**Kick-off memo: wrist-driven hand exoskeleton, left hand**

A small orthopaedic workshop has customers who can raise and lower the wrist but cannot move the fingers. It wants a wrist-driven hand exoskeleton, made to order for one wearer at a time, about 40 a year. Raising the wrist closes the four fingers and lowering it opens them. The wrist is the only source of power, and the thumb stays free.

**Use**
- Each finger presses with 6 N.
- The wrist moves through about 50° in one second and gives up to 7 N·m. Expect 500 grips a day.
- The wrist must stay free to bend sideways during a grip.
- Indoors, dry, 5 to 40 °C. Whatever touches skin needs a supplier's skin-safety statement.

**First wearer**
- The forearm is 60 mm wide behind the wrist.
- Ring gauges that just pass the middle joint, index to little finger: 21.5, 21.5, 20 and 18 mm.
- Ring gauges that just pass the last joint: 18.5, 18.5, 17 and 16 mm.

**Limits**
- The reach from forearm to each finger must adjust over at least 45 mm while the device is worn.
- Mass: 300 g at most, since weak arms carry it all day.
- What sits on the forearm may be 70 mm long and 80 mm wide. With the wrist level, nothing may stand more than 60 mm above the skin there, so that a loose sleeve goes over it.
- The workshop must be able to take off and replace one finger's mechanism with hand tools.

**Cost**
Aim for a making cost of €350 a set. That is €14,000 a year for everything, so any tooling has to be paid from it. Processes and suppliers are open.

## Design

## What the wrist gives and what the fingers ask

Four rods will share the wrist's 7 N·m. Their ends on the forearm lie 18 mm above the skin, so about 38 mm above the wrist's axis. That gives 7,000 / (4 × 38) = 46 N each, and I size every rod for 50 N. At 500 grips a day, fatigue counts.

## Getting over the knuckles

| Choice | Taken | Rejected | Why it loses |
|---|---|---|---|
| Transmission | push rod | cable | It only pulls. A spring per finger would have to open the hand, and the wrist would work against it in every grip. |
| Rod line | cranked | straight | Its underside would run 21.5 − 10.75 − 5.1 = 5.65 mm above the finger's skin, too little for a knuckle that rises as the finger folds. |
| Sockets | zigzag, two rows | one row | 4 × 22.4 = 90 mm wide even with the sockets touching; the limit is 80. |
| Length setting | turnbuckle | telescopic tube with cross pin | It must be unpinned for every step. |

Each rod rises 24.5 mm from its ball and drops 19.5 mm to the finger lever. The price of the crank is bending: 50 N × 23.2 mm = 1.16 N·m where the stud enters the elbow, with the rod at its longest.

In the zigzag the rods lie 12.5 mm apart when they point straight ahead. Sleeves of 10.2 mm leave 2.3 mm between them.

## A base joint that swings but does not fall over

The rod pitches through 20 to 24° and must follow the hand sideways. A plain hinge would block the sideways part, so I use a ball of 15.4 mm in a socket of 15.8 mm. Four petals reach 0.5 mm over the ball. They are too stiff to snap, so the ball goes in as two halves, and the elbow's tenon then keeps these apart.

A cranked rod on a free ball would topple sideways. Two pegs under the ball's equator meet the block after 6° of lean. They end inside the petals, so they do not limit pitch or swing. Low walls tie the petals in pairs.

## Setting the length on the arm

The adjuster has an M5 right-hand stud and an M5 left-hand stud: 1.6 mm a turn, 32 turns for 51 mm. Its 3° lead does not back-drive, and a nylon pellet at each end adds friction.

- **Diameter:** at M5's root of about 4.0 mm, 1,160 / 6.28 = 185 MPa, plus 4 MPa of direct load. M4 would see about 380 MPa.
- **Material:** aluminium would save some 60 g over four adjusters, but even smooth 7075 endures only about 160 MPa. Quenched and tempered 42CrMo4 is estimated at 195 MPa with a thread's notch. Each adjuster weighs 23 g (2.97 cm³).
- **Seat:** threads in plastic would wear under this moment. Bonded aluminium inserts 16 mm long take it as a couple of 1,160 / 10.7 = 108 N; a nut 4 mm long would need 435 N.
- **Stop:** without one, 9 / 0.8 = 11 turns past the long end would part the rod. An M2.5 screw in the left-hand stud's tip has a 5 mm head, which cannot pass the 4.2 mm core of an M5 thread. The left-hand insert is tapped for 8.9 mm and bored out behind, so the head stops there and the rod keeps its 51 mm. On the hand both threads turn together, so one stop serves both; running on to it tightens the screw.

The studs fix the sleeves' length: 25.5 mm of travel, 9 mm still engaged, and bores 37.4 mm deep, which leave room for the stop screw's head.

## Closing the finger

The lever has pins at 0, 23 and 55 mm. The rod drives the first, the rear ring is the fulcrum, and the front ring presses the finger.

With the hand shut, the index lever stands 67° to the line of force. For 6 N at the front pin the rod needs 6 × 32 / (23 × sin 67°) = 9 N. The little finger's lever stands at only 29° and needs 17 N. All four need about 47 N. Even at a 70 mm arm that is 3.3 N·m of the wrist's 7.

At 50 N the index lever gets 46 N across its end and 33 N at the front ring, so the rear ring carries 79 N across the lever. Its hoop is therefore 2.5 mm thick against the front ring's 2 mm, and a web ties its lugs. The front ring has a saddle that lies on the last finger joint and stops the ring from tipping.

## Made for one wearer at a time

Moulds for eight plastic shapes and six collars would use up the yearly €14,000, and finger sizes change with each wearer. Printing needs no tools. PLA is stiff and cheap, bears about 45 MPa along its layers, and holds its shape at 40 °C while unloaded; its creep under load there is not yet known. Elbow, head, lever and rear ring lie on the bed so that the layers follow their load. The sockets' petals stand across the layers, which is their weak side.

| Piece | Material | Process, and what it asks |
|---|---|---|
| Wrist block | PLA | printed base down; supports are pushed out of the slots |
| Ball half, ball cap | PLA | printed on the flat top, so the running face needs no support |
| Elbow, front head | PLA | printed on the side, then drilled; the fork's gap allows for a rough supported face |
| Lever | PLA | printed flat; three holes drilled in one jig |
| Rear ring | PLA | printed with the hoop's axis upright |
| Front ring | PLA | printed on its side |
| Collars, six sizes | flexible resin, 80 Shore A | resin printed; only the bore changes with the finger |
| Inserts, right and left | aluminium 7075-T6 | turned and tapped; the left-hand one is bored out behind its thread |
| Adjuster | 42CrMo4, zinc plated | turned from 6 mm hexagon bar, which takes a spanner as it is; the left-hand tip is tapped M2.5 |
| Clevis pin | aluminium 7075-T6 | turned; 12 weigh 12 g, against 33 g in steel |
| Pad | foam | cut from self-adhesive sheet |

**Bought:** a 20 mm hook-and-loop strap, M2 × 10 screws with self-locking nuts, M2.5 × 5 stop screws, nylon pellets, and E-clips DIN 6799-4. There are no cables or hoses.

## Putting it together and taking a finger off

1. Stick in the pad and thread the strap.
2. On the bench, press the pellets into the inserts and bond the right-hand one into the elbow. Screw in the adjuster, run the left-hand insert as far on to its other stud, and fit the stop screw with threadlocker. Grease the stud, so that stray epoxy does not hold it, and bond the head over the insert. Snap the collars into the rings, then pin on lever and rear ring.
3. Starting with the little finger, press the nut into its ball half, drop both halves into the socket, push the tenon between them and fit the cross screw. The screws of index and middle finger face the thumb, the other two the far side, where a driver reaches them.
4. Pin on the front rings last, from the index finger on, because the rings lie too close to pass each other.
5. On the wearer, turn each adjuster until the finger lies straight with the wrist level.

To replace one finger's mechanism, unpin its two rings, take out the ball screw and lift the chain off.

## Check against the memo

| Target | Verdict |
|---|---|
| 6 N at each finger | Rods need 9 to 17 N with the hand shut. Missed near straight, where the lever lies almost along the rod: its leverage fades and, on three fingers, reverses. Before the first fitting, the lever's first pin must move above the line of the other two, until the rod's force passes at least 6 × 32 / 30 = 6.4 mm above the rear pin with the finger straight, since the overload joint below passes only 30 N. The head's drop has to be worked out with it. |
| 50° of wrist closes and opens the hand | To be tested with the changed levers; the present ones are laid out to turn 40 to 67°. |
| 7 N·m, 500 grips a day | To be tested. 189 MPa in the stud, with the rod at its longest, against an estimated 195 is a thin margin at full wrist force; a rod held to 30 N, as below, sees 189 × 30 / 50 = 113 MPa. |
| Wrist free sideways | Missed: the sockets have no side stop, but with the hand shut the sleeves are estimated to touch after about 7° toward the thumb and 15° away from it; a wrist bends about 20° and 30°. Before release the sockets must lie further apart and, with slimmer or shared petals, their two rows closer together: the spare width of 80 − 69.6 = 10.4 mm adds only 10.4 / 3 = 3.5 mm between rods, about 8° each way with the rows 24 mm apart. This layout, and the added height at the index finger, must be worked out and tested on the hand. |
| Thumb free | Met: the four chains end on the fingers, and no piece is fixed to the thumb. |
| Forearm and finger sizes | Met: the hollow is 52 mm wide for the 60 mm forearm, and the collar bores equal the ring gauges. |
| 45 mm of adjustment, worn | Met: 51 mm on each rod. |
| 300 g | To be weighed: 200 g is the working figure, and about 260 g is estimated with all prints solid; the overload joints come on top. |
| 70 × 80 mm on the forearm | Met: 57.5 × 69.6 mm over pad and strap; the wider sockets must keep within the 80 mm. |
| 60 mm above the skin | To be checked with the wider sockets: now about 54 mm at most over the block, at the index finger's rod, where the forearm falls away. |
| 5 to 40 °C | To be tested under load at 40 °C; PLA softens near 55 °C, so not in a hot car. |
| Skin safety | To be confirmed: the collars' resin is so far specified only by its hardness; suppliers' statements for it, foam, strap and the front rings' PLA are still needed. |
| One finger replaced with hand tools | Met: screwdriver, spanner and pliers. |
| €350 | Not costed. Printing without moulds, PLA, plain turned parts and standard clips keep it down, but parts and labour for 40 sets a year, overload joints included, must be priced before release. |

**Trade-offs and open points**
- The model does not yet have the changes called for here and in the table: it still has the old lever pins, head drop and socket layout, and it lacks the overload joints.
- Nothing shares the force between fingers. A single blocked finger takes what the wrist gives, which can exceed 50 N. Nobody may wear the device until each rod has a spring-loaded overload joint that passes 30 N at most, against the 17 N needed with the hand shut. It must take its length from the adjuster's 51 mm hexagon, as three rods have none to spare; its travel and weight are still open.
- The index, ring and little finger's rods start almost fully closed, so a smaller hand needs shorter sleeves.
- An adjuster's one stop guards both threads only while its two studs show alike. Off the hand a head can spin on its thread, 0.8 mm a turn, so the studs must be set alike again before the device is worn.
- Off the hand the chains flop. An estimated 4 to 10 N at the end of a rod that hangs on its stop can break a socket. This stays open: the new sockets need stronger roots, or the rods a stop that spares the petals.
- The rods push the block back along the forearm, and only strap and pad hold it. Slip needs a test.

design.py (build123d, millimetres) builds the pieces and their assembly, and ends with product, the parts list, where each made piece names the folder of its shop programs.

FILE: design.py
"""Wrist-driven hand exoskeleton for the left hand.

Four push rods run from ball joints on a wrist block to four finger levers. Raising the wrist shortens
the way from the block to the knuckles, so the rods push the fingers shut; lowering it pulls them open.
The wearer's wrist is the only drive, and the wearer's bones close each linkage: there is no motor or wiring.
"""
from collections import namedtuple
from math import radians, sqrt, tan

from build123d import *


EDGE = 0.4  # broken edges and lead-ins on printed pieces

# Wrist block
BLOCK_L, BLOCK_W, BLOCK_H = 53.5, 64, 16
HOLLOW_W, HOLLOW_H = 52, 9  # the hollow that sits on the forearm
SLOT_X, SLOT_L = -1.5, 29
UPPER_SLOT_H, UPPER_SLOT_DOWN, UPPER_SLOT_R = 3.4, 3.3, 1  # height, centre below the top face, and corners
LOWER_SLOT_H, LOWER_SLOT_DOWN = 2.6, 12.3
BAR_T, CHANNEL_W, CHANNEL_R = 4, 3, 2.5  # a rounded channel leads the strap round a bar between the two slots
SOCKET_X, SOCKET_PITCH = 12, 12.5  # two rows in a zigzag
SOCKET_R, PETAL_R, PETAL_ANGLE = 7.9, 12.8, 32
PETAL_TOP, PETAL_LIP = 3.6, 3.3  # above the ball's centre; the lip reaches 0.5 over the ball
GUSSET = 1.7  # at the inside of a petal's foot; the pegs pass over it at any swing
SILL_H = 4.5  # a wall ties the roots of the two front petals, and another those of the two rear ones
BALL_UP = 6.4  # the ball's centre above the top face

# Pad and strap
PAD_T, PAD_ANGLE, PAD_OVERHANG = 5, 70, 4  # it stands out toward the elbow
PAD_L = BLOCK_L + PAD_OVERHANG
STRAP_W, STRAP_T, STRAP_X, HOOK_DEPTH = 20, 1.5, 1.5, 0.2  # hook-and-loop tape
ARM_DEPTH, ARM_R = 61, 28  # the loop round the forearm, from the top face
LAP_ANGLE, TAIL_L, TAIL_LIFT = 45, 8, 35  # each end is laid back on the loop, and leaves a tail to pull
TOP = ARM_DEPTH + STRAP_T

# Ball: two halves go under the stiff lips one after the other, and the elbow's tenon then keeps them apart
BALL_PLAY, BALL_FLAT = 0.4, 6.1
BALL_GAP = 1.2  # between the halves
BALL_R = SOCKET_R - BALL_PLAY / 2
PEG_D, PEG_DOWN, PEG_EDGE = 4.2, 3.7, 0.8  # a peg meets the block's top face when its rod leans, and so keeps the rod upright
BALL_W, PEG_SPAN = 12, 13.6  # the pegs stand on two flat cheeks and end inside the petals, so that the wrist cannot force them
MORTISE_L, MORTISE_W, MORTISE_R, MORTISE_DEPTH = 7, 4.6, 0.6, 8.4
SCREW_UP, SCREW_SEAT, SCREW_BORE = 1.7, 3.8, 4.4
SCREW_D, SCREW_PITCH, SCREW_L = 2, 0.4, 10  # slotted pan-head screw ISO 1580 M2 x 10
SCREW_HEAD_D, SCREW_HEAD_H, SCREW_SLOT = 4, 1.3, 0.5
SCREW_CLEAR = 2.2  # through cap, tenon and half, so that screw and nut draw all three together
NUT_AF, NUT_H, NUT_COLLAR_D, NUT_COLLAR_H = 4, 1.6, 3.8, 0.6  # nylon-insert nut ISO 10511 M2, pressed into the half
SCREW_TO_THUMB = {"index", "middle"}  # the other two screws face the far side, where a driver reaches them

# Elbow and front head
SLEEVE_D = 10.2
RISE, RUN, BEND_R = 24.5, 51.5, 14
FOOT_L, FOOT_W, FOOT_FLAT_H = 8.6, 7.6, 6  # the foot tapers to the ball, and has a flat on either side
TENON_PLAY, TENON_SHORT = 0.1, 0.4  # along the rod, and under the tip; across it the halves are clamped on the tenon
SLEEVE_L = 38.5
EYE_X, EYE_DOWN, EYE_W, EYE_TIP = 12, 19.5, 10.5, 6
TOE_R, HEEL_R = 6, 3.5
FORK_W, FORK_H, FORK_GAP = 11, 10.6, 5.7  # the gap leaves room for the roughness of a supported face
CREST_ANGLE, CREST_R = 31, 21  # the fork's back falls from the sleeve and rounds into the eye
THROAT_ANGLE, THROAT_R = 48, 8
GAP_FLOOR, GAP_ANGLE = 14.5, 25  # the gap's floor: its distance from the eye, and its lean
STUD_BORE, STUD_BORE_DEPTH = 5.5, 37.4

# Inserts: long knurled bushes set in epoxy, which spread the cranked rod's bending along the sleeve
SEAT_D, BOND_PLAY = 7, 0.1
INSERT_D = SEAT_D - BOND_PLAY
KNURL, KNURL_L = 0.1, 6  # a knurl on the inner end is pressed in so deep; that end is turned down by as much as the crests rise
KNURL_D = INSERT_D - 2 * KNURL
INSERT_L, INSERT_SINK, INSERT_LEAD = 16, 1, 0.3
PELLET_D, PELLET_AT = 2, 3.5  # a nylon pellet in each insert's wall locks the stud, as in a self-locking nut
PELLET_TIGHT = 0.1  # its hole is drilled so much smaller
PELLET_HOLE = PELLET_D - PELLET_TIGHT
PELLET_L, PELLET_PRESS = 1.5, 0.04  # as bought it reaches the thread's root; it is drawn as the stud leaves it, still pressing

# Adjuster: a steel turnbuckle that gains two pitches a turn, and whose fine lead locks itself
HEX_AF, HEX_L, HEX_TAPER = 6, 51, 30
MARK_D, MARK_W, MARK_AT = 6.1, 0.6, 4  # a groove across the corners marks the left-hand end
THREAD_D, THREAD_PITCH = 5, 0.8  # ISO M5, right-handed in the elbow and left-handed in the head
STUD_L, STUD_LEAD, RUN_OUT = 36, 0.6, 1.3
ADJUSTMENT, LEAST_SHOWING = 51, 0.5
STOP_D, STOP_PITCH, STOP_L, STOP_HOLE_L = 2.5, 0.45, 5, 6  # slotted pan-head screw ISO 1580 M2.5 x 5 in the left-hand stud's tip
STOP_HEAD_D, STOP_HEAD_H, STOP_SLOT = 5, 1.5, 0.6
STOP_BORE_L = 7.1  # the left-hand insert is bored out so far from its inner end; the screw's head stops where the thread begins

# Lever
LEVER_H, LEVER_T = 9, 5
REAR_PIVOT, FRONT_PIVOT = 23, 55
BOSS_D, BOSS_DOWN, BOSS_BLEND = 11, 0.5, 2  # between the rear ring's lugs it makes up for the hole where the bending peaks
SCALLOP_FROM, SCALLOP_TO, SCALLOP_DEPTH = 30, 50, 1.5  # clears the finger's middle joint

# Rings
RING_W = 8.5
REAR_SEAT_D, REAR_RING_WALL, REAR_RING_DOWN = 23.5, 2.5, 21.5  # the rear ring is the lever's fulcrum, and has the thicker hoop
FRONT_SEAT_D, FRONT_RING_WALL, FRONT_RING_DOWN = 21.5, 2, 19.5
LUG_TOP, LUG_R, LUG_BLEND = 5, 3.5, 2.5
WEB_CLEAR, WEB_R, RAMP_CLEAR = 0.5, 0.8, 0.1  # a web ties the rear ring's lugs under the lever's boss; two ramps leave the lever its swing
WEB_DOWN = BOSS_DOWN + BOSS_D / 2 + WEB_CLEAR
BEAD_H, BEAD_W, BEAD_LEAD = 0.4, 1, 30  # a barbed bead round the collar catches in a groove in the bore; pinching the soft collar frees it
TAB_ROOT, TAB_EDGE = 1.2, 0.9  # a saddle on the last finger joint: its depth in the hoop, and the rounding of its tip
TAB_L = 14  # the tab dives toward the bore's axis; the ring rocks on its pin until the saddle lies flat on the finger
# Its sections, from the root: how far ahead of the hoop, the underside's height above the bore's axis, its hollow's radius, its width and its thickness
TAB_SECTIONS = [(-TAB_ROOT, 11.2, 11.2, 11, 4), (TAB_L / 2, 7.2, 10, 11.5, 2.8), (TAB_L, 5, 9, 11, 2.4)]

REAR_FLANGE_T, FRONT_FLANGE_T, FLANGE_OVER, FLANGE_R = 2.3, 3, 3.5, 1
COLLAR_GRIP, COLLAR_SHORT, COLLAR_LEAD = 0.1, 0.5, 0.3
REAR_BORE, FRONT_BORE = 21.5, 18.5  # index and middle finger: a rear collar just passes the middle joint, a front one the last
MEDIUM_REAR_BORE, MEDIUM_FRONT_BORE = 20, 17  # for the ring finger
SMALL_REAR_BORE, SMALL_FRONT_BORE = 18, 16  # for the little finger
COLLAR_SIZE = {"ring": "Medium", "little": "Small"}

# Clevis pin, grooved for an E-clip DIN 6799 - 4
PIVOT_HOLE, PIVOT_PLAY = 5.3, 0.3
PIN_D = PIVOT_HOLE - PIVOT_PLAY
PIN_HEAD_D, PIN_HEAD_T, PIN_EDGE = 8.5, 1.5, 0.3
CLIP_D, CLIP_T, CLIP_MOUTH, CLIP_RIM, CLIP_WINDOW, CLIP_WINDOW_AT = 9, 0.7, 3.3, 1.5, 2.2, 115
GROOVE_D, GROOVE_W = 4, CLIP_T + 0.05
PIN_FLOAT, PIN_END = 0.4, 1.6
PIN_GRIP = FORK_W + PIN_FLOAT
PIN_L = PIN_GRIP + GROOVE_W + PIN_END
HEAD_TO_THUMB = {("index", "lever"), ("index", "rear ring")}  # all other pins have their clip on the thumb side

# What the joints allow. In use a rod pitches about 25, a lever turns about 70, and a ring 20 to 30.
PITCH_RANGES = {"index": (-36, 36), "middle": (-30, 38), "ring": (-39, 39), "little": (-36, 36)}  # from level, until the elbow meets a petal
SIDE_LEAN = 6  # until a peg meets the block
SIDE_SWING = 15  # from straight ahead; the socket has no side stop, and a rod swings on until it lies against its neighbour
HINGE_RANGES = {"lever": (-69, 138), "rear ring": (-30, 30), "front ring": (-200, 25)}
FINGER_FORCE, ROD_FORCE = 6, 50  # newtons: the rating at a finger, and the most that it asks of a rod, about a sound wrist's full torque

# Each rod as fitted: the stud that shows at either end of the hexagon, and the head's roll on its thread
Fit = namedtuple("Fit", "showing roll")
FITTED = {"index": Fit(1, -8), "middle": Fit(16.5, -10), "ring": Fit(0.5, -13), "little": Fit(0.5, -12)}
FINGERS = list(FITTED)

Pose = namedtuple("Pose", "swing pitch lever rear front")
SHUT = {  # wrist raised, fingers shut
    "index": Pose(-8.5, 21, 65, -12, -1),
    "middle": Pose(-3.5, 16, 55, -17, 5),
    "ring": Pose(2.5, 18.5, 51, -2, 8),
    "little": Pose(7, 13, 27, -7, 5),
}
OPEN = {  # wrist level, fingers straight
    "index": Pose(-8.5, -1.5, 1, 4, -2),
    "middle": Pose(-4, -4, -12, -5, -1),
    "ring": Pose(1.5, -5, -8, 1, -2),
    "little": Pose(5.5, -8.5, -13, 0, -2),
}
SPREAD = {finger: OPEN[finger]._replace(swing=swing) for finger, swing in zip(FINGERS, (-10, -3.5, 3, 10))}
TO_THUMB = {finger: SHUT[finger]._replace(swing=swing) for finger, swing in zip(FINGERS, (-14.5, -8.5, -3, 2))}  # the wrist bends sideways in the grip
FROM_THUMB = {finger: SHUT[finger]._replace(swing=swing) for finger, swing in zip(FINGERS, (-1, 3.5, 10.5, 15))}
FINGER_SPREAD = 2.5  # neighbouring rings touch as the fingers do; this much swing from each to the next parts them
HANGING, HANGING_SPREAD, LEVER_RAISED = Pose(0, -25, 65, 0, 0), 4, -45  # off the hand: rod down and lever plumb

HOLLOW_R = (HOLLOW_W**2 / 4 + HOLLOW_H**2) / (2 * HOLLOW_H)
HOLLOW_Z = HOLLOW_H - BLOCK_H - HOLLOW_R
SOCKETS = {finger: (SOCKET_X * (-1) ** k, SOCKET_PITCH * (k - 1.5)) for k, finger in enumerate(FINGERS)}
UPWARD, DOWNWARD = (Align.CENTER, Align.CENTER, Align.MIN), (Align.CENTER, Align.CENTER, Align.MAX)


def socket():
    """Four petals about the ball's centre, whose lips reach over its equator, and the two walls that tie them in pairs."""
    lip = (sqrt(SOCKET_R**2 - PETAL_LIP**2), PETAL_LIP)
    foot, crown = (sqrt(PETAL_R**2 - BALL_UP**2), -BALL_UP), (sqrt(PETAL_R**2 - PETAL_TOP**2), PETAL_TOP)
    with BuildPart() as cup:
        with BuildSketch(Plane.XZ):
            with BuildLine():
                Polyline((SOCKET_R, 0), (SOCKET_R, GUSSET - BALL_UP), (SOCKET_R - GUSSET, -BALL_UP), foot)
                ThreePointArc(foot, (PETAL_R, 0), crown)
                Polyline(crown, (lip[0] + PETAL_TOP - PETAL_LIP, PETAL_TOP), lip)
                RadiusArc(lip, (SOCKET_R, 0), SOCKET_R)
            make_face()
        revolve(axis=Axis.Z)
        spread, near, far = tan(radians(45 - PETAL_ANGLE / 2)), SOCKET_R / 2, 2 * PETAL_R
        for direction, floor in ((90, -BALL_UP), (0, SILL_H - BALL_UP)):  # the slots at the sides, and those over the walls
            with BuildSketch(Plane.XY.offset(floor)):
                with PolarLocations(0, 2, start_angle=direction):
                    Polygon((near, near * spread), (near, -near * spread), (far, -far * spread), (far, far * spread), align=None)
            extrude(amount=2 * PETAL_R, mode=Mode.SUBTRACT)
    return cup.part


def make_wrist_block():
    """Origin in the middle of the top face."""
    petals = socket()
    roof, floor = UPPER_SLOT_H / 2 - UPPER_SLOT_DOWN, -LOWER_SLOT_H / 2 - LOWER_SLOT_DOWN
    with BuildPart() as block:
        with BuildSketch(Plane.YZ):
            Rectangle(BLOCK_W, BLOCK_H, align=(Align.CENTER, Align.MAX))
            with Locations((0, HOLLOW_Z)):
                Circle(HOLLOW_R, mode=Mode.SUBTRACT)
        extrude(amount=BLOCK_L / 2, both=True)
        chamfer(block.edges(), EDGE)
        for side in (1, -1):
            with BuildSketch(Plane.XZ.offset(side * BLOCK_W / 2)):
                with Locations((SLOT_X, -UPPER_SLOT_DOWN)):
                    RectangleRounded(SLOT_L, UPPER_SLOT_H, UPPER_SLOT_R)
                with Locations((SLOT_X, -LOWER_SLOT_DOWN)):
                    SlotOverall(SLOT_L, LOWER_SLOT_H)
            extrude(amount=-side * BAR_T, mode=Mode.SUBTRACT)
        with BuildSketch(Plane.YZ.offset(SLOT_X)) as channel:
            with Locations((BLOCK_W / 2 - BAR_T, roof)):
                Rectangle(CHANNEL_W, roof - floor, align=(Align.MAX, Align.MAX))
            fillet(channel.vertices().group_by(Axis.X)[0], CHANNEL_R)
            mirror(about=Plane.YZ)
        extrude(amount=(SLOT_L - LOWER_SLOT_H) / 2, both=True, mode=Mode.SUBTRACT)
        with Locations(*[(x, y, BALL_UP) for x, y in SOCKETS.values()]):
            Sphere(SOCKET_R, mode=Mode.SUBTRACT)
            add(petals)
    return block.part


def make_pad():
    """Self-adhesive foam that lines the hollow; origin in the middle of its sticky face."""
    with BuildPart() as pad:
        with BuildSketch(Plane.XZ):
            Rectangle(PAD_L, PAD_T, align=(Align.CENTER, Align.MAX))
        revolve(axis=Axis((0, 0, -HOLLOW_R), (1, 0, 0)), revolution_arc=PAD_ANGLE / 2)
        mirror(about=Plane.XZ)
    return pad.part


def make_strap():
    """The tape as worn: under the forearm, in at each lower slot, round the bar, and back down on itself."""
    half, lay, bend = STRAP_T / 2, STRAP_T - HOOK_DEPTH, STRAP_T / 2 + HOOK_DEPTH
    inner, behind = BLOCK_W / 2 + half, BLOCK_W / 2 - BAR_T - half
    over, under = -UPPER_SLOT_DOWN - UPPER_SLOT_H / 2 + half, -LOWER_SLOT_DOWN + LOWER_SLOT_H / 2 - half
    centre = Vector(BLOCK_W / 2 - ARM_R, ARM_R - ARM_DEPTH)
    with BuildPart() as strap:
        with BuildSketch(Plane.YZ):
            with BuildLine():
                loop = CenterArc(centre, ARM_R + half, -90, 90)
                Line((0, -ARM_DEPTH - half), loop @ 0)
                FilletPolyline(loop @ 1, (inner, under), (behind, under), (behind, (under + over) / 2), radius=bend)
                offset(amount=half)
            make_face()
            with BuildLine():
                lap = CenterArc(centre, ARM_R + half + lay, -LAP_ANGLE, LAP_ANGLE)
                FilletPolyline((behind, (under + over) / 2), (behind, over), (inner + lay, over), lap @ 1, radius=bend)
                JernArc(lap @ 0, -(lap % 0), TAIL_L / radians(TAIL_LIFT), TAIL_LIFT)
                offset(amount=half)
            make_face()
            mirror(about=Plane.YZ)
        extrude(amount=STRAP_W / 2, both=True)
    return strap.part


def ball_half(side):
    """The half toward side * Y; origin at the ball's centre."""
    with BuildPart() as pegs:
        with Locations((0, 0, -PEG_DOWN)):
            Cylinder(PEG_D / 2, PEG_SPAN, rotation=(90, 0, 0))
        fillet(pegs.edges().filter_by(GeomType.CIRCLE), PEG_EDGE)
    with BuildPart() as half:
        Sphere(BALL_R)
        with Locations((0, 0, BALL_FLAT)):
            Box(3 * BALL_R, BALL_W, 3 * BALL_R, align=DOWNWARD, mode=Mode.INTERSECT)
        add(pegs.part)
        with BuildSketch(Plane.XY.offset(BALL_FLAT)):
            RectangleRounded(MORTISE_L, MORTISE_W, MORTISE_R)
        extrude(amount=-MORTISE_DEPTH, mode=Mode.SUBTRACT)
        chamfer(half.faces().sort_by(Axis.Z)[-1].inner_wires()[0].edges(), EDGE)
        with Locations((0, 0, SCREW_UP)):
            Cylinder(SCREW_CLEAR / 2, BALL_W, rotation=(90, 0, 0), mode=Mode.SUBTRACT)
        split(bisect_by=Plane((0, side * BALL_GAP / 2, 0), z_dir=(0, side, 0)))
    return half.part


def make_ball_half():
    """The half that holds the nut."""
    half = ball_half(1)
    with BuildPart() as ball:
        add(half)
        with BuildSketch(Plane((0, SCREW_SEAT, SCREW_UP), x_dir=(1, 0, 0), z_dir=(0, 1, 0))):
            RegularPolygon(NUT_AF / 2, 6, major_radius=False)
        extrude(amount=BALL_R, mode=Mode.SUBTRACT)
    return ball.part


def make_ball_cap():
    """The half under the screw's head."""
    half = ball_half(-1)
    with BuildPart() as cap:
        add(half)
        with Locations(Plane((0, -SCREW_SEAT, SCREW_UP), z_dir=(0, -1, 0))):
            Cylinder(SCREW_BORE / 2, BALL_R, align=UPWARD, mode=Mode.SUBTRACT)
    return cap.part


def stud_bore():
    """The seat of an insert with its lead-in, and the room for the stud behind it, from z = 0 down."""
    with BuildPart() as bore:
        Cone(SEAT_D / 2, SEAT_D / 2 + INSERT_LEAD, INSERT_LEAD, align=DOWNWARD)
        Cylinder(SEAT_D / 2, INSERT_SINK + INSERT_L, align=DOWNWARD)
        Cylinder(STUD_BORE / 2, STUD_BORE_DEPTH, align=DOWNWARD)
    return bore.part


def pivot_hole(width):
    """A pivot hole along Y through that width, with a lead-in at both mouths."""
    r = PIVOT_HOLE / 2
    with BuildPart() as hole:
        with BuildSketch():
            Polygon((0, 0), (r, 0), (r, width / 2 - PIN_EDGE), (r + PIN_EDGE, width / 2), (0, width / 2), align=None)
            mirror(about=Plane.XZ)
        revolve(axis=Axis.Y)
    return hole.part


def make_elbow():
    """Origin at the ball's centre; the rod runs along X."""
    bore, knee = stud_bore(), RISE - BEND_R
    with BuildPart() as elbow:
        with BuildLine(Plane.XZ) as path:
            bend = CenterArc((BEND_R, knee), BEND_R, 180, -90)
            Line(bend @ 1, (RUN, RISE))
        with BuildSketch(Plane.XY.offset(knee)):
            Circle(SLEEVE_D / 2)
        sweep(path=path.line)
        chamfer(elbow.faces().sort_by(Axis.X)[-1].edges(), EDGE)
        with Locations((0, 0, BALL_FLAT)):
            Cone(FOOT_L / 2, SLEEVE_D / 2, knee - BALL_FLAT, align=UPWARD)
        with BuildSketch(Plane.YZ.shift_origin((0, 0, BALL_FLAT))):
            Polygon((FOOT_W / 2, 0), (SLEEVE_D, 0), (SLEEVE_D, FOOT_FLAT_H), (SLEEVE_D / 2 + EDGE, FOOT_FLAT_H), align=None)
            mirror(about=Plane.YZ)
        extrude(amount=SLEEVE_D, both=True, mode=Mode.SUBTRACT)
        with BuildSketch(Plane.XY.offset(BALL_FLAT)):
            RectangleRounded(MORTISE_L - TENON_PLAY, MORTISE_W, MORTISE_R)
        extrude(amount=TENON_SHORT - MORTISE_DEPTH)
        chamfer(elbow.faces().sort_by(Axis.Z)[0].edges(), EDGE)
        with Locations((0, 0, SCREW_UP)):
            Cylinder(SCREW_CLEAR / 2, BALL_W, rotation=(90, 0, 0), mode=Mode.SUBTRACT)
        with Locations(Location((RUN, 0, RISE), (0, 90, 0))):
            add(bore, mode=Mode.SUBTRACT)
    return elbow.part


def make_adjuster():
    """Along Z about its middle: the right-hand stud points to -Z, the left-hand stud to +Z."""
    r, shoulder, tip = THREAD_D / 2, HEX_L / 2, HEX_L / 2 + STUD_L
    with BuildPart() as adjuster:
        with BuildSketch(Plane.XZ):
            Polygon((0, 0), (HEX_AF, 0), (HEX_AF, shoulder - (HEX_AF - r) / tan(radians(HEX_TAPER))), (r, shoulder),
                    (r, tip - STUD_LEAD), (r - STUD_LEAD, tip), (0, tip), align=None)
            mirror(about=Plane.XZ)
            with Locations((MARK_D / 2, shoulder - MARK_AT)):
                Rectangle(HEX_AF, MARK_W, align=(Align.MIN, Align.MAX), mode=Mode.SUBTRACT)
        revolve(axis=Axis.Z)
        with BuildSketch():
            RegularPolygon(HEX_AF / 2, 6, major_radius=False)
        extrude(amount=tip, both=True, mode=Mode.INTERSECT)
        with Locations((0, 0, tip)):  # for the stop screw
            Cylinder(STOP_D / 2, STOP_HOLE_L, align=DOWNWARD, mode=Mode.SUBTRACT)
    return adjuster.part


def make_front_head():
    """Origin in the middle of the sleeve's open end; the sleeve runs along X into a fork that bends down."""
    front, back, tip = EYE_X + EYE_W / 2, EYE_X - EYE_W / 2, -EYE_DOWN - EYE_TIP
    crest = (front, FORK_H / 2 - front * tan(radians(CREST_ANGLE)))
    throat = (back, -FORK_H / 2 - back * tan(radians(THROAT_ANGLE)))
    eye = Pos(SLEEVE_L + EYE_X, 0, -EYE_DOWN)
    bore, hole = stud_bore(), pivot_hole(FORK_W)
    with BuildPart() as head:
        with BuildSketch(Plane.XZ.shift_origin((SLEEVE_L, 0, 0))) as fork:
            Polygon((0, FORK_H / 2), (0, -FORK_H / 2), throat, (back, tip), (front, tip), crest, align=None)
            fillet(fork.vertices().sort_by_distance(crest)[0], CREST_R)
            fillet(fork.vertices().sort_by_distance(throat)[0], THROAT_R)
            fillet(fork.vertices().sort_by_distance((front, tip))[0], TOE_R)
            fillet(fork.vertices().sort_by_distance((back, tip))[0], HEEL_R)
        extrude(amount=FORK_W / 2, both=True)
        chamfer(head.faces().filter_by(Axis.Y).edges(), EDGE)
        with BuildSketch(Plane.YZ):
            Circle(SLEEVE_D / 2)
        extrude(amount=SLEEVE_L + EDGE / 2)
        chamfer(head.faces().sort_by(Axis.X)[0].edges(), EDGE)
        with BuildSketch(Plane(eye * Rot(0, 90 - GAP_ANGLE, 0))):
            SlotOverall(2 * GAP_FLOOR, FORK_GAP)
        extrude(amount=2 * EYE_X, both=True, mode=Mode.SUBTRACT)
        with Locations(eye):
            add(hole, mode=Mode.SUBTRACT)
        add(bore, rotation=(0, -90, 0), mode=Mode.SUBTRACT)
    return head.part


def make_lever():
    """Origin on the head's pin; the rings' pins lie along X. Its chamfered edges lead it into the forks."""
    hole = pivot_hole(LEVER_T)
    scallop = (SCALLOP_FROM, -LEVER_H / 2), (SCALLOP_TO, -LEVER_H / 2)
    with BuildPart() as lever:
        with BuildSketch(Plane.XZ) as outline:
            with Locations((FRONT_PIVOT / 2, 0)):
                SlotCenterToCenter(FRONT_PIVOT, LEVER_H)
            with Locations((REAR_PIVOT, -BOSS_DOWN)):
                Circle(BOSS_D / 2)
            fillet(outline.vertices().filter_by_position(Axis.X, REAR_PIVOT - BOSS_D / 2, REAR_PIVOT + BOSS_D / 2), BOSS_BLEND)
            with BuildLine():
                SagittaArc(*scallop, SCALLOP_DEPTH)
                Line(*scallop)
            make_face(mode=Mode.SUBTRACT)
        extrude(amount=LEVER_T / 2, both=True)
        chamfer(lever.faces().filter_by(Axis.Y).edges(), EDGE)
        with Locations((0, 0, 0), (REAR_PIVOT, 0, 0), (FRONT_PIVOT, 0, 0)):
            add(hole, mode=Mode.SUBTRACT)
    return lever.part


def bead(r):
    """The bead round a collar of that radius: its ledge lies on z = 0, and its lead-in points down. A ring has the same shape as a groove."""
    with BuildPart() as ring:
        with BuildSketch(Plane.XZ):
            Polygon((r, 0), (r, -BEAD_W - BEAD_H / tan(radians(BEAD_LEAD))), (r + BEAD_H, -BEAD_W), (r + BEAD_H, 0), align=None)
        revolve(axis=Axis.Z)
    return ring.part


def finger_ring(seat_d, wall, down, side):
    """A hoop along X with two lugs that straddle the lever; origin on its pin. Its collar comes in from side * X."""
    bore_r = seat_d / 2
    hole, groove = pivot_hole(FORK_W), bead(bore_r)
    with BuildPart() as ring:
        with BuildSketch(Plane.YZ) as face:
            with Locations((0, -down)):
                Circle(bore_r + wall)
                with GridLocations((FORK_W + FORK_GAP) / 2, 0, 2, 1):
                    Rectangle((FORK_W - FORK_GAP) / 2, down + LUG_TOP, align=(Align.CENTER, Align.MIN))
            roots = face.vertices().filter_by_position(Axis.Y, -down, 0, inclusive=(False, False)).group_by(Axis.Y)[0]
            fillet(roots, LUG_BLEND)
            with Locations((0, -down)):
                Circle(bore_r, mode=Mode.SUBTRACT)
        extrude(amount=RING_W / 2, both=True)
        fillet(ring.edges().filter_by(Axis.Y).group_by(Axis.Z)[-1], LUG_R)
        chamfer([face.inner_wires()[0].edge() for face in ring.faces().filter_by(Axis.X)], EDGE)
        add(hole, mode=Mode.SUBTRACT)
        with Locations(Location((0, 0, -down), (0, side * 90, 0))):
            add(groove, mode=Mode.SUBTRACT)
    return ring.part


def make_rear_ring():
    """The web between its lugs slopes away to both faces, along the lever's edge at the ends of its swing."""
    ring = finger_ring(REAR_SEAT_D, REAR_RING_WALL, REAR_RING_DOWN, 1)
    with BuildPart() as rear:
        add(ring)
        with BuildSketch(Plane.YZ.shift_origin((0, 0, WEB_R - WEB_DOWN))):
            Rectangle(FORK_GAP, REAR_RING_WALL, align=(Align.CENTER, Align.MAX))
            SlotOverall(FORK_GAP, 2 * WEB_R, mode=Mode.SUBTRACT)
        extrude(amount=RING_W / 2, both=True)
        with BuildSketch(Plane.XZ):
            for swing in HINGE_RANGES["rear ring"]:
                Rectangle(3 * RING_W, LEVER_H + 2 * RAMP_CLEAR, rotation=swing)
        extrude(amount=FORK_GAP / 2, both=True, mode=Mode.SUBTRACT)
    return rear.part


def make_front_ring():
    """A ring with a broad, hollow tab that lies on the last finger joint; the tab has round edges, and thickens toward the lugs."""
    ring = finger_ring(FRONT_SEAT_D, FRONT_RING_WALL, FRONT_RING_DOWN, -1)
    with BuildPart() as front:
        for ahead, under, hollow_r, width, thickness in TAB_SECTIONS:
            half = (width - thickness) / 2
            with BuildSketch(Plane.YZ.offset(RING_W / 2 + ahead)):
                with BuildLine() as middle:
                    r = hollow_r + thickness / 2
                    z = under - hollow_r + sqrt(r**2 - half**2) - FRONT_RING_DOWN
                    RadiusArc((-half, z), (half, z), r)
                SlotArc(middle.edge(), thickness)
        loft()
        fillet(front.faces().sort_by(Axis.X)[-1].edges(), TAB_EDGE)
        with BuildSketch(Plane.XZ):  # a ramp between the lugs leaves the lever its swing
            Rectangle(3 * RING_W, LEVER_H + 2 * RAMP_CLEAR, rotation=HINGE_RANGES["front ring"][0])
        extrude(amount=FORK_GAP / 2, both=True, mode=Mode.SUBTRACT)
        add(ring)
    return front.part


def soft_collar(seat_d, flange_t, bore):
    """A liner along Z: its flange stands on z = 0, and its sleeve reaches down into the ring."""
    seat_r = seat_d / 2
    catch = bead(seat_r)
    with BuildPart() as collar:
        Cylinder((seat_d + FLANGE_OVER) / 2, flange_t, align=UPWARD)
        Cylinder(seat_r + COLLAR_GRIP / 2, RING_W - COLLAR_SHORT, align=DOWNWARD)
        with Locations((0, 0, -RING_W / 2)):
            add(catch)
        Hole(bore / 2)
        chamfer(collar.faces().sort_by(Axis.Z)[0].edges(), COLLAR_LEAD)
        fillet(collar.faces().sort_by(Axis.Z)[-1].edges(), FLANGE_R)
    return collar.part


def make_rear_collar():
    return soft_collar(REAR_SEAT_D, REAR_FLANGE_T, REAR_BORE)


def make_medium_rear_collar():
    return soft_collar(REAR_SEAT_D, REAR_FLANGE_T, MEDIUM_REAR_BORE)


def make_small_rear_collar():
    return soft_collar(REAR_SEAT_D, REAR_FLANGE_T, SMALL_REAR_BORE)


def make_front_collar():
    return soft_collar(FRONT_SEAT_D, FRONT_FLANGE_T, FRONT_BORE)


def make_medium_front_collar():
    return soft_collar(FRONT_SEAT_D, FRONT_FLANGE_T, MEDIUM_FRONT_BORE)


def make_small_front_collar():
    return soft_collar(FRONT_SEAT_D, FRONT_FLANGE_T, SMALL_FRONT_BORE)


def make_clevis_pin():
    """The head bears on z = 0, and the shank points to +Z."""
    with BuildPart() as pin:
        Cylinder(PIN_D / 2, PIN_L, align=UPWARD)
        Cylinder(PIN_HEAD_D / 2, PIN_HEAD_T, align=DOWNWARD)
        ends = pin.faces().sort_by(Axis.Z)
        chamfer(ends[0].edges() + ends[-1].edges(), PIN_EDGE)
        with BuildSketch(Plane.XY.offset(PIN_GRIP)):
            Circle(PIN_D)
            Circle(GROOVE_D / 2, mode=Mode.SUBTRACT)
        extrude(amount=GROOVE_W, mode=Mode.SUBTRACT)
    return pin.part


def make_e_clip():
    """Its mouth opens toward +X."""
    with BuildPart() as clip:
        with BuildSketch():
            Circle(CLIP_D / 2)
            Circle(GROOVE_D / 2, mode=Mode.SUBTRACT)
            Rectangle(CLIP_D, CLIP_MOUTH, align=(Align.MIN, Align.CENTER), mode=Mode.SUBTRACT)
            with Locations(Rot(0, 0, CLIP_WINDOW_AT), Rot(0, 0, -CLIP_WINDOW_AT)):
                RectangleRounded(CLIP_D / 2 - CLIP_RIM, CLIP_WINDOW, CLIP_T, align=(Align.MIN, Align.CENTER), mode=Mode.SUBTRACT)
        extrude(amount=CLIP_T)
    return clip.part


def threaded_bush():
    """Knurled at its inner end and tapped through, from z = 0 down; the pellet's hole lies along Y, where the bush is not bent."""
    with BuildPart() as bush:
        Cylinder(KNURL_D / 2, INSERT_L, align=DOWNWARD)
        with Locations((0, 0, KNURL_L + INSERT_LEAD - INSERT_L)):
            Cone(KNURL_D / 2, INSERT_D / 2, INSERT_LEAD, align=DOWNWARD)
            Cylinder(INSERT_D / 2, INSERT_L - KNURL_L - INSERT_LEAD, align=UPWARD)
        chamfer(bush.faces().sort_by(Axis.Z)[0].edges(), INSERT_LEAD)
        Hole(THREAD_D / 2)
        with Locations(Plane((0, 0, -PELLET_AT), z_dir=(0, 1, 0))):
            Cylinder(PELLET_HOLE / 2, INSERT_D, align=UPWARD, mode=Mode.SUBTRACT)
    return bush.part


def make_insert():
    """Tapped M5 right-hand."""
    return threaded_bush()


def make_left_hand_insert():
    """Tapped M5 left-hand at its outer end, and bored out behind for the stop screw's head."""
    bush = threaded_bush()
    with BuildPart() as insert:
        add(bush)
        with Locations((0, 0, STOP_BORE_L - INSERT_L)):
            Cylinder(STUD_BORE / 2, INSERT_L, align=DOWNWARD, mode=Mode.SUBTRACT)
    return insert.part


def make_lock_pellet():
    """As it lies in an insert's wall, with the origin on the stud's axis."""
    with BuildPart() as pellet:
        with Locations(Plane((0, INSERT_D / 2, 0), z_dir=(0, 1, 0))):
            Cylinder(PELLET_D / 2, PELLET_L, align=DOWNWARD)
        Cylinder(INSERT_D / 2, INSERT_L, mode=Mode.INTERSECT)
        Cylinder(THREAD_D / 2 - PELLET_PRESS, INSERT_L, mode=Mode.SUBTRACT)
    return pellet.part


def make_ball_nut():
    with BuildPart() as nut:
        with BuildSketch():
            RegularPolygon(NUT_AF / 2, 6, major_radius=False)
        extrude(amount=NUT_H)
        Cylinder(NUT_COLLAR_D / 2, NUT_H + NUT_COLLAR_H, align=UPWARD)
        Hole(SCREW_D / 2)
    return nut.part


def pan_head_screw(d, length, head_d, head_h, slot):
    """The head stands on z = 0, and the shank points to -Z."""
    with BuildPart() as screw:
        Cylinder(head_d / 2, head_h, align=UPWARD)
        fillet(screw.edges().sort_by(Axis.Z)[-1], head_h / 2)
        Cylinder(d / 2, length, align=DOWNWARD)
        with Locations((0, 0, head_h)):
            Box(slot, head_d, slot, align=DOWNWARD, mode=Mode.SUBTRACT)
    return screw.part


def make_ball_screw():
    return pan_head_screw(SCREW_D, SCREW_L, SCREW_HEAD_D, SCREW_HEAD_H, SCREW_SLOT)


def make_stop_screw():
    return pan_head_screw(STOP_D, STOP_L, STOP_HEAD_D, STOP_HEAD_H, STOP_SLOT)


def chain(finger, poses=SHUT):
    """Where the pieces of one finger's chain lie."""
    pose, fit = poses[finger], FITTED[finger]
    at = {"ball": Pos(*SOCKETS[finger], TOP + BALL_UP) * Rot(0, 0, pose.swing) * Rot(0, -pose.pitch, 0)}
    at["halves"] = at["ball"] * Rot(0, 0, 0 if finger in SCREW_TO_THUMB else 180)
    at["screw"] = at["halves"] * Pos(0, -SCREW_SEAT, SCREW_UP) * Rot(90, 0, 0)
    at["nut"] = at["halves"] * Pos(0, SCREW_SEAT, SCREW_UP) * Rot(-90, 0, 0)
    at["insert"] = at["ball"] * Pos(RUN - INSERT_SINK, 0, RISE) * Rot(0, 90, 0)
    at["adjuster"] = at["ball"] * Pos(RUN + fit.showing + HEX_L / 2, 0, RISE)
    at["stop screw"] = at["adjuster"] * Pos(HEX_L / 2 + STUD_L, 0, 0) * Rot(0, 90, 0)
    at["head"] = at["adjuster"] * Pos(HEX_L / 2 + fit.showing, 0, 0) * Rot(fit.roll, 0, 0)
    at["left-hand insert"] = at["head"] * Pos(INSERT_SINK, 0, 0) * Rot(0, -90, 0)
    at["lever"] = at["head"] * Pos(SLEEVE_L + EYE_X, 0, -EYE_DOWN) * Rot(0, pose.lever, 0)
    at["rear ring"] = at["lever"] * Pos(REAR_PIVOT, 0, 0) * Rot(0, pose.rear, 0)
    at["front ring"] = at["lever"] * Pos(FRONT_PIVOT, 0, 0) * Rot(0, pose.front, 0)
    at["rear collar"] = at["rear ring"] * Pos(RING_W / 2, 0, -REAR_RING_DOWN) * Rot(0, 90, 0)
    at["front collar"] = at["front ring"] * Pos(-RING_W / 2, 0, -FRONT_RING_DOWN) * Rot(0, -90, 0)
    at["tab"] = at["front ring"] * Pos(RING_W / 2 + TAB_SECTIONS[1][0], 0, TAB_SECTIONS[1][1] - FRONT_RING_DOWN)
    at["pellets"] = [at[insert] * Pos(0, 0, -PELLET_AT) for insert in ("insert", "left-hand insert")]
    at["pins"] = [at[link] * Rot(-90 if (finger, link) in HEAD_TO_THUMB else 90, 0, 0) * Pos(0, 0, -FORK_W / 2) for link in HINGE_RANGES]
    return at


def point(place):
    return list(place.position)


def way(place, *direction):
    """A direction of that place, in the product's frame."""
    return list((place * Pos(*direction)).position - place.position)


def thread_angle(travel):
    """How far a stud turns to travel so far."""
    return travel / THREAD_PITCH * 360


def reach(poses, fingers=FINGERS):
    """The joint values that bring those fingers from shut to these poses."""
    values = {}
    for finger in fingers:
        to, shut = poses[finger], SHUT[finger]
        values |= {f"{finger} ball.lean": shut.swing - to.swing, f"{finger} ball.turn": to.pitch - shut.pitch, f"{finger} lever": to.lever - shut.lever,
                   f"{finger} rear ring": to.rear - shut.rear, f"{finger} front ring": to.front - shut.front}
    return values


def lengthen(by):
    """The joint values that lengthen every rod: the adjuster turns, and the head stays upright."""
    return {f"{finger} {link}": hand * thread_angle(by / 2) for finger in FINGERS for link, hand in (("adjuster", 1), ("head", -1))}


def finger_joints(finger):
    """One finger's axes. The ball's turn is the rod's pitch, its lean the side swing, and its tilt the sideways rock."""
    at, pose, c = chain(finger), SHUT[finger], copies(finger)
    rod, across = way(at["adjuster"], 1, 0, 0), way(at["lever"], 0, 1, 0)
    n, others = FINGERS.index(finger), [other for other in FINGERS if other != finger]
    # The hinges run through on the hand, once the fingers are spread. One rod alone swings far, or spins on its thread, only off the hand,
    # where the others hang and fan out from it; for the little finger's they fan out from the ring finger's, which has less room.
    spread = reach({other: SHUT[other]._replace(swing=max(-SIDE_SWING, SHUT[other].swing + FINGER_SPREAD * (k - n))) for k, other in enumerate(FINGERS)}, others)
    hanging = {other: HANGING._replace(swing=SHUT[other].swing + HANGING_SPREAD * (k - min(n, FINGERS.index("ring")))) for k, other in enumerate(FINGERS)}
    lifted = reach(hanging, others) | {f"{finger} lever": LEVER_RAISED - pose.lever}
    least, most = (thread_angle(LEAST_SHOWING + travel - FITTED[finger].showing) for travel in (0, ADJUSTMENT / 2))

    def joint(link, kind, on, axis, **words):
        return {"name": f"{finger} {link}", "type": kind, "on": f"{finger} {on}", "moves": f"{finger} {link}", "at": point(at[link]), "axis": axis, **words}

    def hinge(link, on, angle, after):
        return joint(link, "hinge", on, across, range=[limit - angle for limit in HINGE_RANGES[link]], holds_by="hand", after=after)

    # Off the hand a chain flops freely on its loose ball and its three pins; the wearer's finger holds and moves it.
    return [
        {"name": f"{finger} ball", "type": "ball", "on": "wrist", "moves": f"{finger} elbow", "at": point(at["ball"]), "axis": way(at["ball"], 0, -1, 0),
         "range": {"turn": [limit - pose.pitch for limit in PITCH_RANGES[finger]], "lean": [pose.swing - SIDE_SWING, pose.swing + SIDE_SWING], "tilt": [-SIDE_LEAN, SIDE_LEAN]},
         "holds_by": "hand", "after": lifted},
        # The two threads are one turnbuckle: the finger keeps the head upright, so they always run together
        joint("adjuster", "screw", "elbow", rod, pitch=THREAD_PITCH, range=[least, most], holds_by=[c["pellets"][0], c["adjuster"]], after=lifted),
        joint("head", "screw", "adjuster", rod, pitch=-THREAD_PITCH, range=[-most, -least], holds_by=[c["pellets"][1], c["adjuster"]], after=lifted),
        hinge("lever", "head", pose.lever, spread | {f"{finger} rear ring": -pose.rear}),
        hinge("rear ring", "lever", pose.rear, spread | {f"{finger} front ring": -pose.front}),
        hinge("front ring", "lever", pose.front, spread | {f"{finger} rear ring": -pose.rear}),
    ]


def finger_stops(finger):
    """Off the hand, each pivot ends where plastic meets plastic."""
    pose, c = SHUT[finger], copies(finger)
    ends = [("ball.turn", pose.pitch, PITCH_RANGES[finger], [(c["elbow"], "Wrist block-1")] * 2),
            ("lever", pose.lever, HINGE_RANGES["lever"], [(c["lever"], c["front head"]), (c["rear ring"], c["front head"])]),
            ("rear ring", pose.rear, HINGE_RANGES["rear ring"], [(c["rear collar"], c["lever"]), (c["rear ring"], c["lever"])]),
            ("front ring", pose.front, HINGE_RANGES["front ring"], [(c["front ring"], c["lever"]), (c["front collar"], c["lever"])])]
    return [{"joint": f"{finger} {joint}", "at": limit - angle, "between": list(pair)} for joint, angle, limits, pairs in ends for limit, pair in zip(limits, pairs)]


def copies(finger):
    """The names of one finger's copies."""
    n = FINGERS.index(finger) + 1
    kinds = ("Ball half", "Ball cap", "Ball screw", "Ball nut", "Elbow", "Insert", "Adjuster", "Stop screw", "Left-hand insert", "Front head",
             "Lever", "Rear ring", "Front ring", "Rear collar", "Front collar")
    names = {kind.lower(): f"{kind}-{n}" for kind in kinds}
    if finger in COLLAR_SIZE:
        names |= {collar: f"{COLLAR_SIZE[finger]} {collar}-1" for collar in ("rear collar", "front collar")}
    names["pellets"] = [f"Lock pellet-{k}" for k in (2 * n - 1, 2 * n)]
    names["pivots"] = [[f"Clevis pin-{k}", f"E-clip-{k}"] for k in range(3 * n - 2, 3 * n + 1)]
    return names


def finger_bodies(finger):
    # Each pin and its clip float in both holes; they are listed with their fork
    c = copies(finger)
    return {
        f"{finger} elbow": [c["ball half"], c["ball cap"], c["ball screw"], c["ball nut"], c["elbow"], c["insert"], c["pellets"][0]],
        f"{finger} adjuster": [c["adjuster"], c["stop screw"]],
        f"{finger} head": [c["front head"], c["left-hand insert"], c["pellets"][1], *c["pivots"][0]],
        f"{finger} lever": [c["lever"]],
        f"{finger} rear ring": [c["rear ring"], c["rear collar"], *c["pivots"][1]],
        f"{finger} front ring": [c["front ring"], c["front collar"], *c["pivots"][2]],
    }


def finger_joins(finger):
    c = copies(finger)
    return [
        [c["insert"], c["elbow"], "glue"], [c["left-hand insert"], c["front head"], "glue"],
        [c["pellets"][0], c["insert"], "press"], [c["pellets"][1], c["left-hand insert"], "press"],
        [c["ball nut"], c["ball half"], "press"],
        [c["stop screw"], c["adjuster"], "glue"],  # threadlocker
        [c["rear collar"], c["rear ring"], "snap"], [c["front collar"], c["front ring"], "snap"],
    ]


def finger_order(finger):
    """Two lists of steps. A chain is built on the bench, and clamped between the ball's halves, which have been dropped into the socket.

    Its front ring is pinned on once all four chains are in, since the rings lie too close to pass each other.
    """
    at, c = chain(finger), copies(finger)

    def put(name, place, *direction, travel=20):
        return {"put": [name], "from": way(at[place], *direction), "travel": travel}

    def group(name, *steps):
        return {"group": f"{finger} {name}", "steps": [{"put": [c[name]]}, *steps]}

    def lined(outer, inner):
        return group(outer, put(c[inner], inner, 0, 0, 1))

    def bushed(insert, k):
        return group(insert, put(c["pellets"][k], insert, 0, 1, 0))

    def pinned(k):
        (pin, clip), place = c["pivots"][k], at["pins"][k]
        return [{"put": [pin], "from": way(place, 0, 0, -1), "travel": 20}, {"put": [clip], "from": way(place, -1, 0, 0), "travel": 12}]

    def dropped(half, side):
        return {"put": [half], "path": [way(at["halves"], 0, -side * (BALL_GAP - 0.1), 0), [0, 0, 2 * SOCKET_R], [0, -BLOCK_W, 0]]}

    steps = [
        {"put": [c["elbow"]]},
        bushed("insert", 0), put(f"@{finger} insert", "insert", 0, 0, 1),
        put(c["adjuster"], "adjuster", 1, 0, 0, travel=40),
        bushed("left-hand insert", 1), put(f"@{finger} left-hand insert", "head", 1, 0, 0, travel=40),
        put(c["stop screw"], "head", 1, 0, 0), put(c["front head"], "head", 1, 0, 0, travel=40),
        put(c["lever"], "lever", 1, 0, 0), *pinned(0),
        lined("rear ring", "rear collar"), put(f"@{finger} rear ring", "lever", 0, 0, -1), *pinned(1),
    ]
    mounting = [
        {"group": f"{finger} chain", "steps": steps},
        group("ball half", put(c["ball nut"], "nut", 0, 0, 1)),
        dropped(f"@{finger} ball half", 1), dropped(c["ball cap"], -1),
        {"put": [f"@{finger} chain"], "path": [way(at["ball"], 0, 0, MORTISE_DEPTH), [0, 0, 90]]},
        put(c["ball screw"], "screw", 0, 0, 1, travel=40),
    ]
    return mounting, [lined("front ring", "front collar"), put(f"@{finger} front ring", "front ring", 1, 0, 0), *pinned(2)]


if __name__ == "__main__":
    chains, orders = [chain(finger) for finger in FINGERS], [finger_order(finger) for finger in FINGERS]
    pins = [place for at in chains for place in at["pins"]]
    half, cap, screw, elbow, adjuster = make_ball_half(), make_ball_cap(), make_ball_screw(), make_elbow(), make_adjuster()
    insert, left_hand_insert, pellet, nut = make_insert(), make_left_hand_insert(), make_lock_pellet(), make_ball_nut()
    stop_screw = make_stop_screw()
    head, lever, rear_ring, front_ring = make_front_head(), make_lever(), make_rear_ring(), make_front_ring()
    rear_collar, front_collar, pin, clip = make_rear_collar(), make_front_collar(), make_clevis_pin(), make_e_clip()

    assembly = Compound(children=[
        Pos(0, 0, TOP) * make_wrist_block(),  # Wrist block-1
        Pos(-PAD_OVERHANG / 2, 0, TOP + HOLLOW_Z + HOLLOW_R) * make_pad(),  # Pad-1
        Pos(STRAP_X, 0, TOP) * make_strap(),  # Strap-1
        *[at["halves"] * half for at in chains],  # Ball half
        *[at["halves"] * cap for at in chains],  # Ball cap
        *[at["screw"] * screw for at in chains],  # Ball screw
        *[at["nut"] * nut for at in chains],  # Ball nut
        *[at["ball"] * elbow for at in chains],  # Elbow
        *[at["insert"] * insert for at in chains],  # Insert
        *[place * pellet for at in chains for place in at["pellets"]],  # Lock pellet
        *[at["adjuster"] * Rot(0, 90, 0) * adjuster for at in chains],  # Adjuster
        *[at["stop screw"] * stop_screw for at in chains],  # Stop screw
        *[at["left-hand insert"] * left_hand_insert for at in chains],  # Left-hand insert
        *[at["head"] * head for at in chains],  # Front head
        *[at["lever"] * lever for at in chains],  # Lever
        *[at["rear ring"] * rear_ring for at in chains],  # Rear ring
        *[at["front ring"] * front_ring for at in chains],  # Front ring
        *[at["rear collar"] * rear_collar for at in chains[:2]],  # Rear collar
        chains[2]["rear collar"] * make_medium_rear_collar(),  # Medium rear collar-1
        chains[3]["rear collar"] * make_small_rear_collar(),  # Small rear collar-1
        *[at["front collar"] * front_collar for at in chains[:2]],  # Front collar
        chains[2]["front collar"] * make_medium_front_collar(),  # Medium front collar-1
        chains[3]["front collar"] * make_small_front_collar(),  # Small front collar-1
        *[place * pin for place in pins],  # Clevis pin
        *[place * Pos(0, 0, PIN_GRIP) * clip for place in pins],  # E-clip
    ])

    ORANGE, BLUE, BLACK = "#ff8419 plastic", "#2483d8 plastic", "black rubber"
    TAPPED = [{"male": False, "d": THREAD_D, "pitch": THREAD_PITCH, "from": [0, 0, 0], "to": [0, 0, -INSERT_L]}]
    product = {
        "name": "Wrist-driven hand exoskeleton",
        "yearly": 40,
        "pieces": {
            "Wrist block": {"folder": "wrist_block", "material": "PLA", "finish": "white plastic"},
            "Pad": {"folder": "pad", "material": "foam", "finish": "#bfe3e0 plastic"},
            "Strap": {"bought": "hook-and-loop strap 20 x 300, hooks at both ends", "material": "fabric", "finish": "black fabric", "grams": 5},
            "Ball half": {"folder": "ball_half", "material": "PLA", "finish": BLUE},
            "Ball cap": {"folder": "ball_cap", "material": "PLA", "finish": BLUE},
            "Ball screw": {"bought": "slotted pan head screw ISO 1580 M2 x 10", "material": "steel", "finish": "blackened steel",
                           "threads": [{"male": True, "d": SCREW_D, "pitch": SCREW_PITCH, "from": [0, 0, 0], "to": [0, 0, -SCREW_L]}]},
            "Ball nut": {"bought": "ISO10511 M2"},
            "Elbow": {"folder": "elbow", "material": "PLA", "finish": ORANGE},
            "Insert": {"folder": "insert", "material": "aluminium 7075-T6", "finish": "aluminium", "threads": TAPPED},
            "Lock pellet": {"bought": "nylon thread-locking pellet 2 x 1.5", "material": "PA6", "finish": "white plastic"},
            "Adjuster": {"folder": "adjuster", "material": "alloy steel 42CrMo4", "finish": "zinc steel",
                         "threads": [{"male": False, "d": STOP_D, "pitch": STOP_PITCH, "from": [0, 0, HEX_L / 2 + STUD_L], "to": [0, 0, HEX_L / 2 + STUD_L - STOP_HOLE_L]}]},
            "Stop screw": {"bought": "slotted pan head screw ISO 1580 M2.5 x 5", "material": "steel", "finish": "blackened steel",
                           "threads": [{"male": True, "d": STOP_D, "pitch": STOP_PITCH, "from": [0, 0, 0], "to": [0, 0, -STOP_L]}]},
            "Left-hand insert": {"folder": "left_hand_insert", "material": "aluminium 7075-T6", "finish": "aluminium",
                                 "threads": [TAPPED[0] | {"to": [0, 0, STOP_BORE_L - INSERT_L]}]},  # left-handed
            "Front head": {"folder": "front_head", "material": "PLA", "finish": ORANGE},
            "Lever": {"folder": "lever", "material": "PLA", "finish": ORANGE},
            "Rear ring": {"folder": "rear_ring", "material": "PLA", "finish": BLUE},
            "Front ring": {"folder": "front_ring", "material": "PLA", "finish": ORANGE},
            # The collars' resin is a flexible grade of 80 Shore A
            "Rear collar": {"folder": "rear_collar", "material": "resin", "finish": BLACK},
            "Medium rear collar": {"folder": "medium_rear_collar", "material": "resin", "finish": BLACK},
            "Small rear collar": {"folder": "small_rear_collar", "material": "resin", "finish": BLACK},
            "Front collar": {"folder": "front_collar", "material": "resin", "finish": BLACK},
            "Medium front collar": {"folder": "medium_front_collar", "material": "resin", "finish": BLACK},
            "Small front collar": {"folder": "small_front_collar", "material": "resin", "finish": BLACK},
            "Clevis pin": {"folder": "clevis_pin", "material": "aluminium 7075-T6", "finish": "aluminium"},
            "E-clip": {"bought": "DIN6799 4", "finish": "stainless steel"},
        },
        "bodies": {"wrist": ["Wrist block-1", "Pad-1", "Strap-1"], **{name: body for finger in FINGERS for name, body in finger_bodies(finger).items()}},
        "joints": [joint for finger in FINGERS for joint in finger_joints(finger)],
        "stops": [stop for finger in FINGERS for stop in finger_stops(finger)],
        "joins": [
            ["Pad-1", "Wrist block-1", "glue"],
            ["Strap-1", "Wrist block-1", "tie"],  # looped round the bars, and closed on itself by its hooks
            *(join for finger in FINGERS for join in finger_joins(finger)),
        ],
        "drives": [],
        "tools": [{"on": copies(finger)["front ring"], "at": point(at["tab"]), "payload_kg": FINGER_FORCE / 10} for finger, at in zip(FINGERS, chains)],
        "order": [
            {"put": ["Wrist block-1"]},
            {"put": ["Pad-1"], "from": [0, 0, -1], "travel": 20},
            {"put": ["Strap-1"], "in_place": "threaded"},
            *(step for mounting, _ in reversed(orders) for step in mounting),
            *(step for _, front_ring_on in orders for step in front_ring_on),
        ],
        "show": [
            {"move": reach(OPEN), "seconds": 1.2},
            {"move": reach(SPREAD) | lengthen(12), "seconds": 0.9},
            {"move": reach(OPEN) | lengthen(0), "seconds": 0.9},
            {"move": reach(SHUT), "seconds": 1.2},
            {"move": reach(FROM_THUMB), "seconds": 0.7},
            {"move": reach(TO_THUMB), "seconds": 1},
            {"move": reach(SHUT), "seconds": 0.5},
        ],
        "stands": False,  # worn: the forearm holds the block, and the fingers hold the rings
        "spec": {
            "grams": 200,
            "loads": [
                *({"on": copies(finger)["front ring"], "newtons": FINGER_FORCE, "way": way(at["tab"], 0, 0, 1), "at": point(at["tab"])} for finger, at in zip(FINGERS, chains)),
                *({"on": copies(finger)["front head"], "newtons": ROD_FORCE, "way": list((at["ball"].position - at["lever"].position).normalized()), "at": point(at["lever"])}
                  for finger, at in zip(FINGERS, chains)),  # a rod is pinned at both ends, so its force runs from eye to ball
            ],
        },
    }
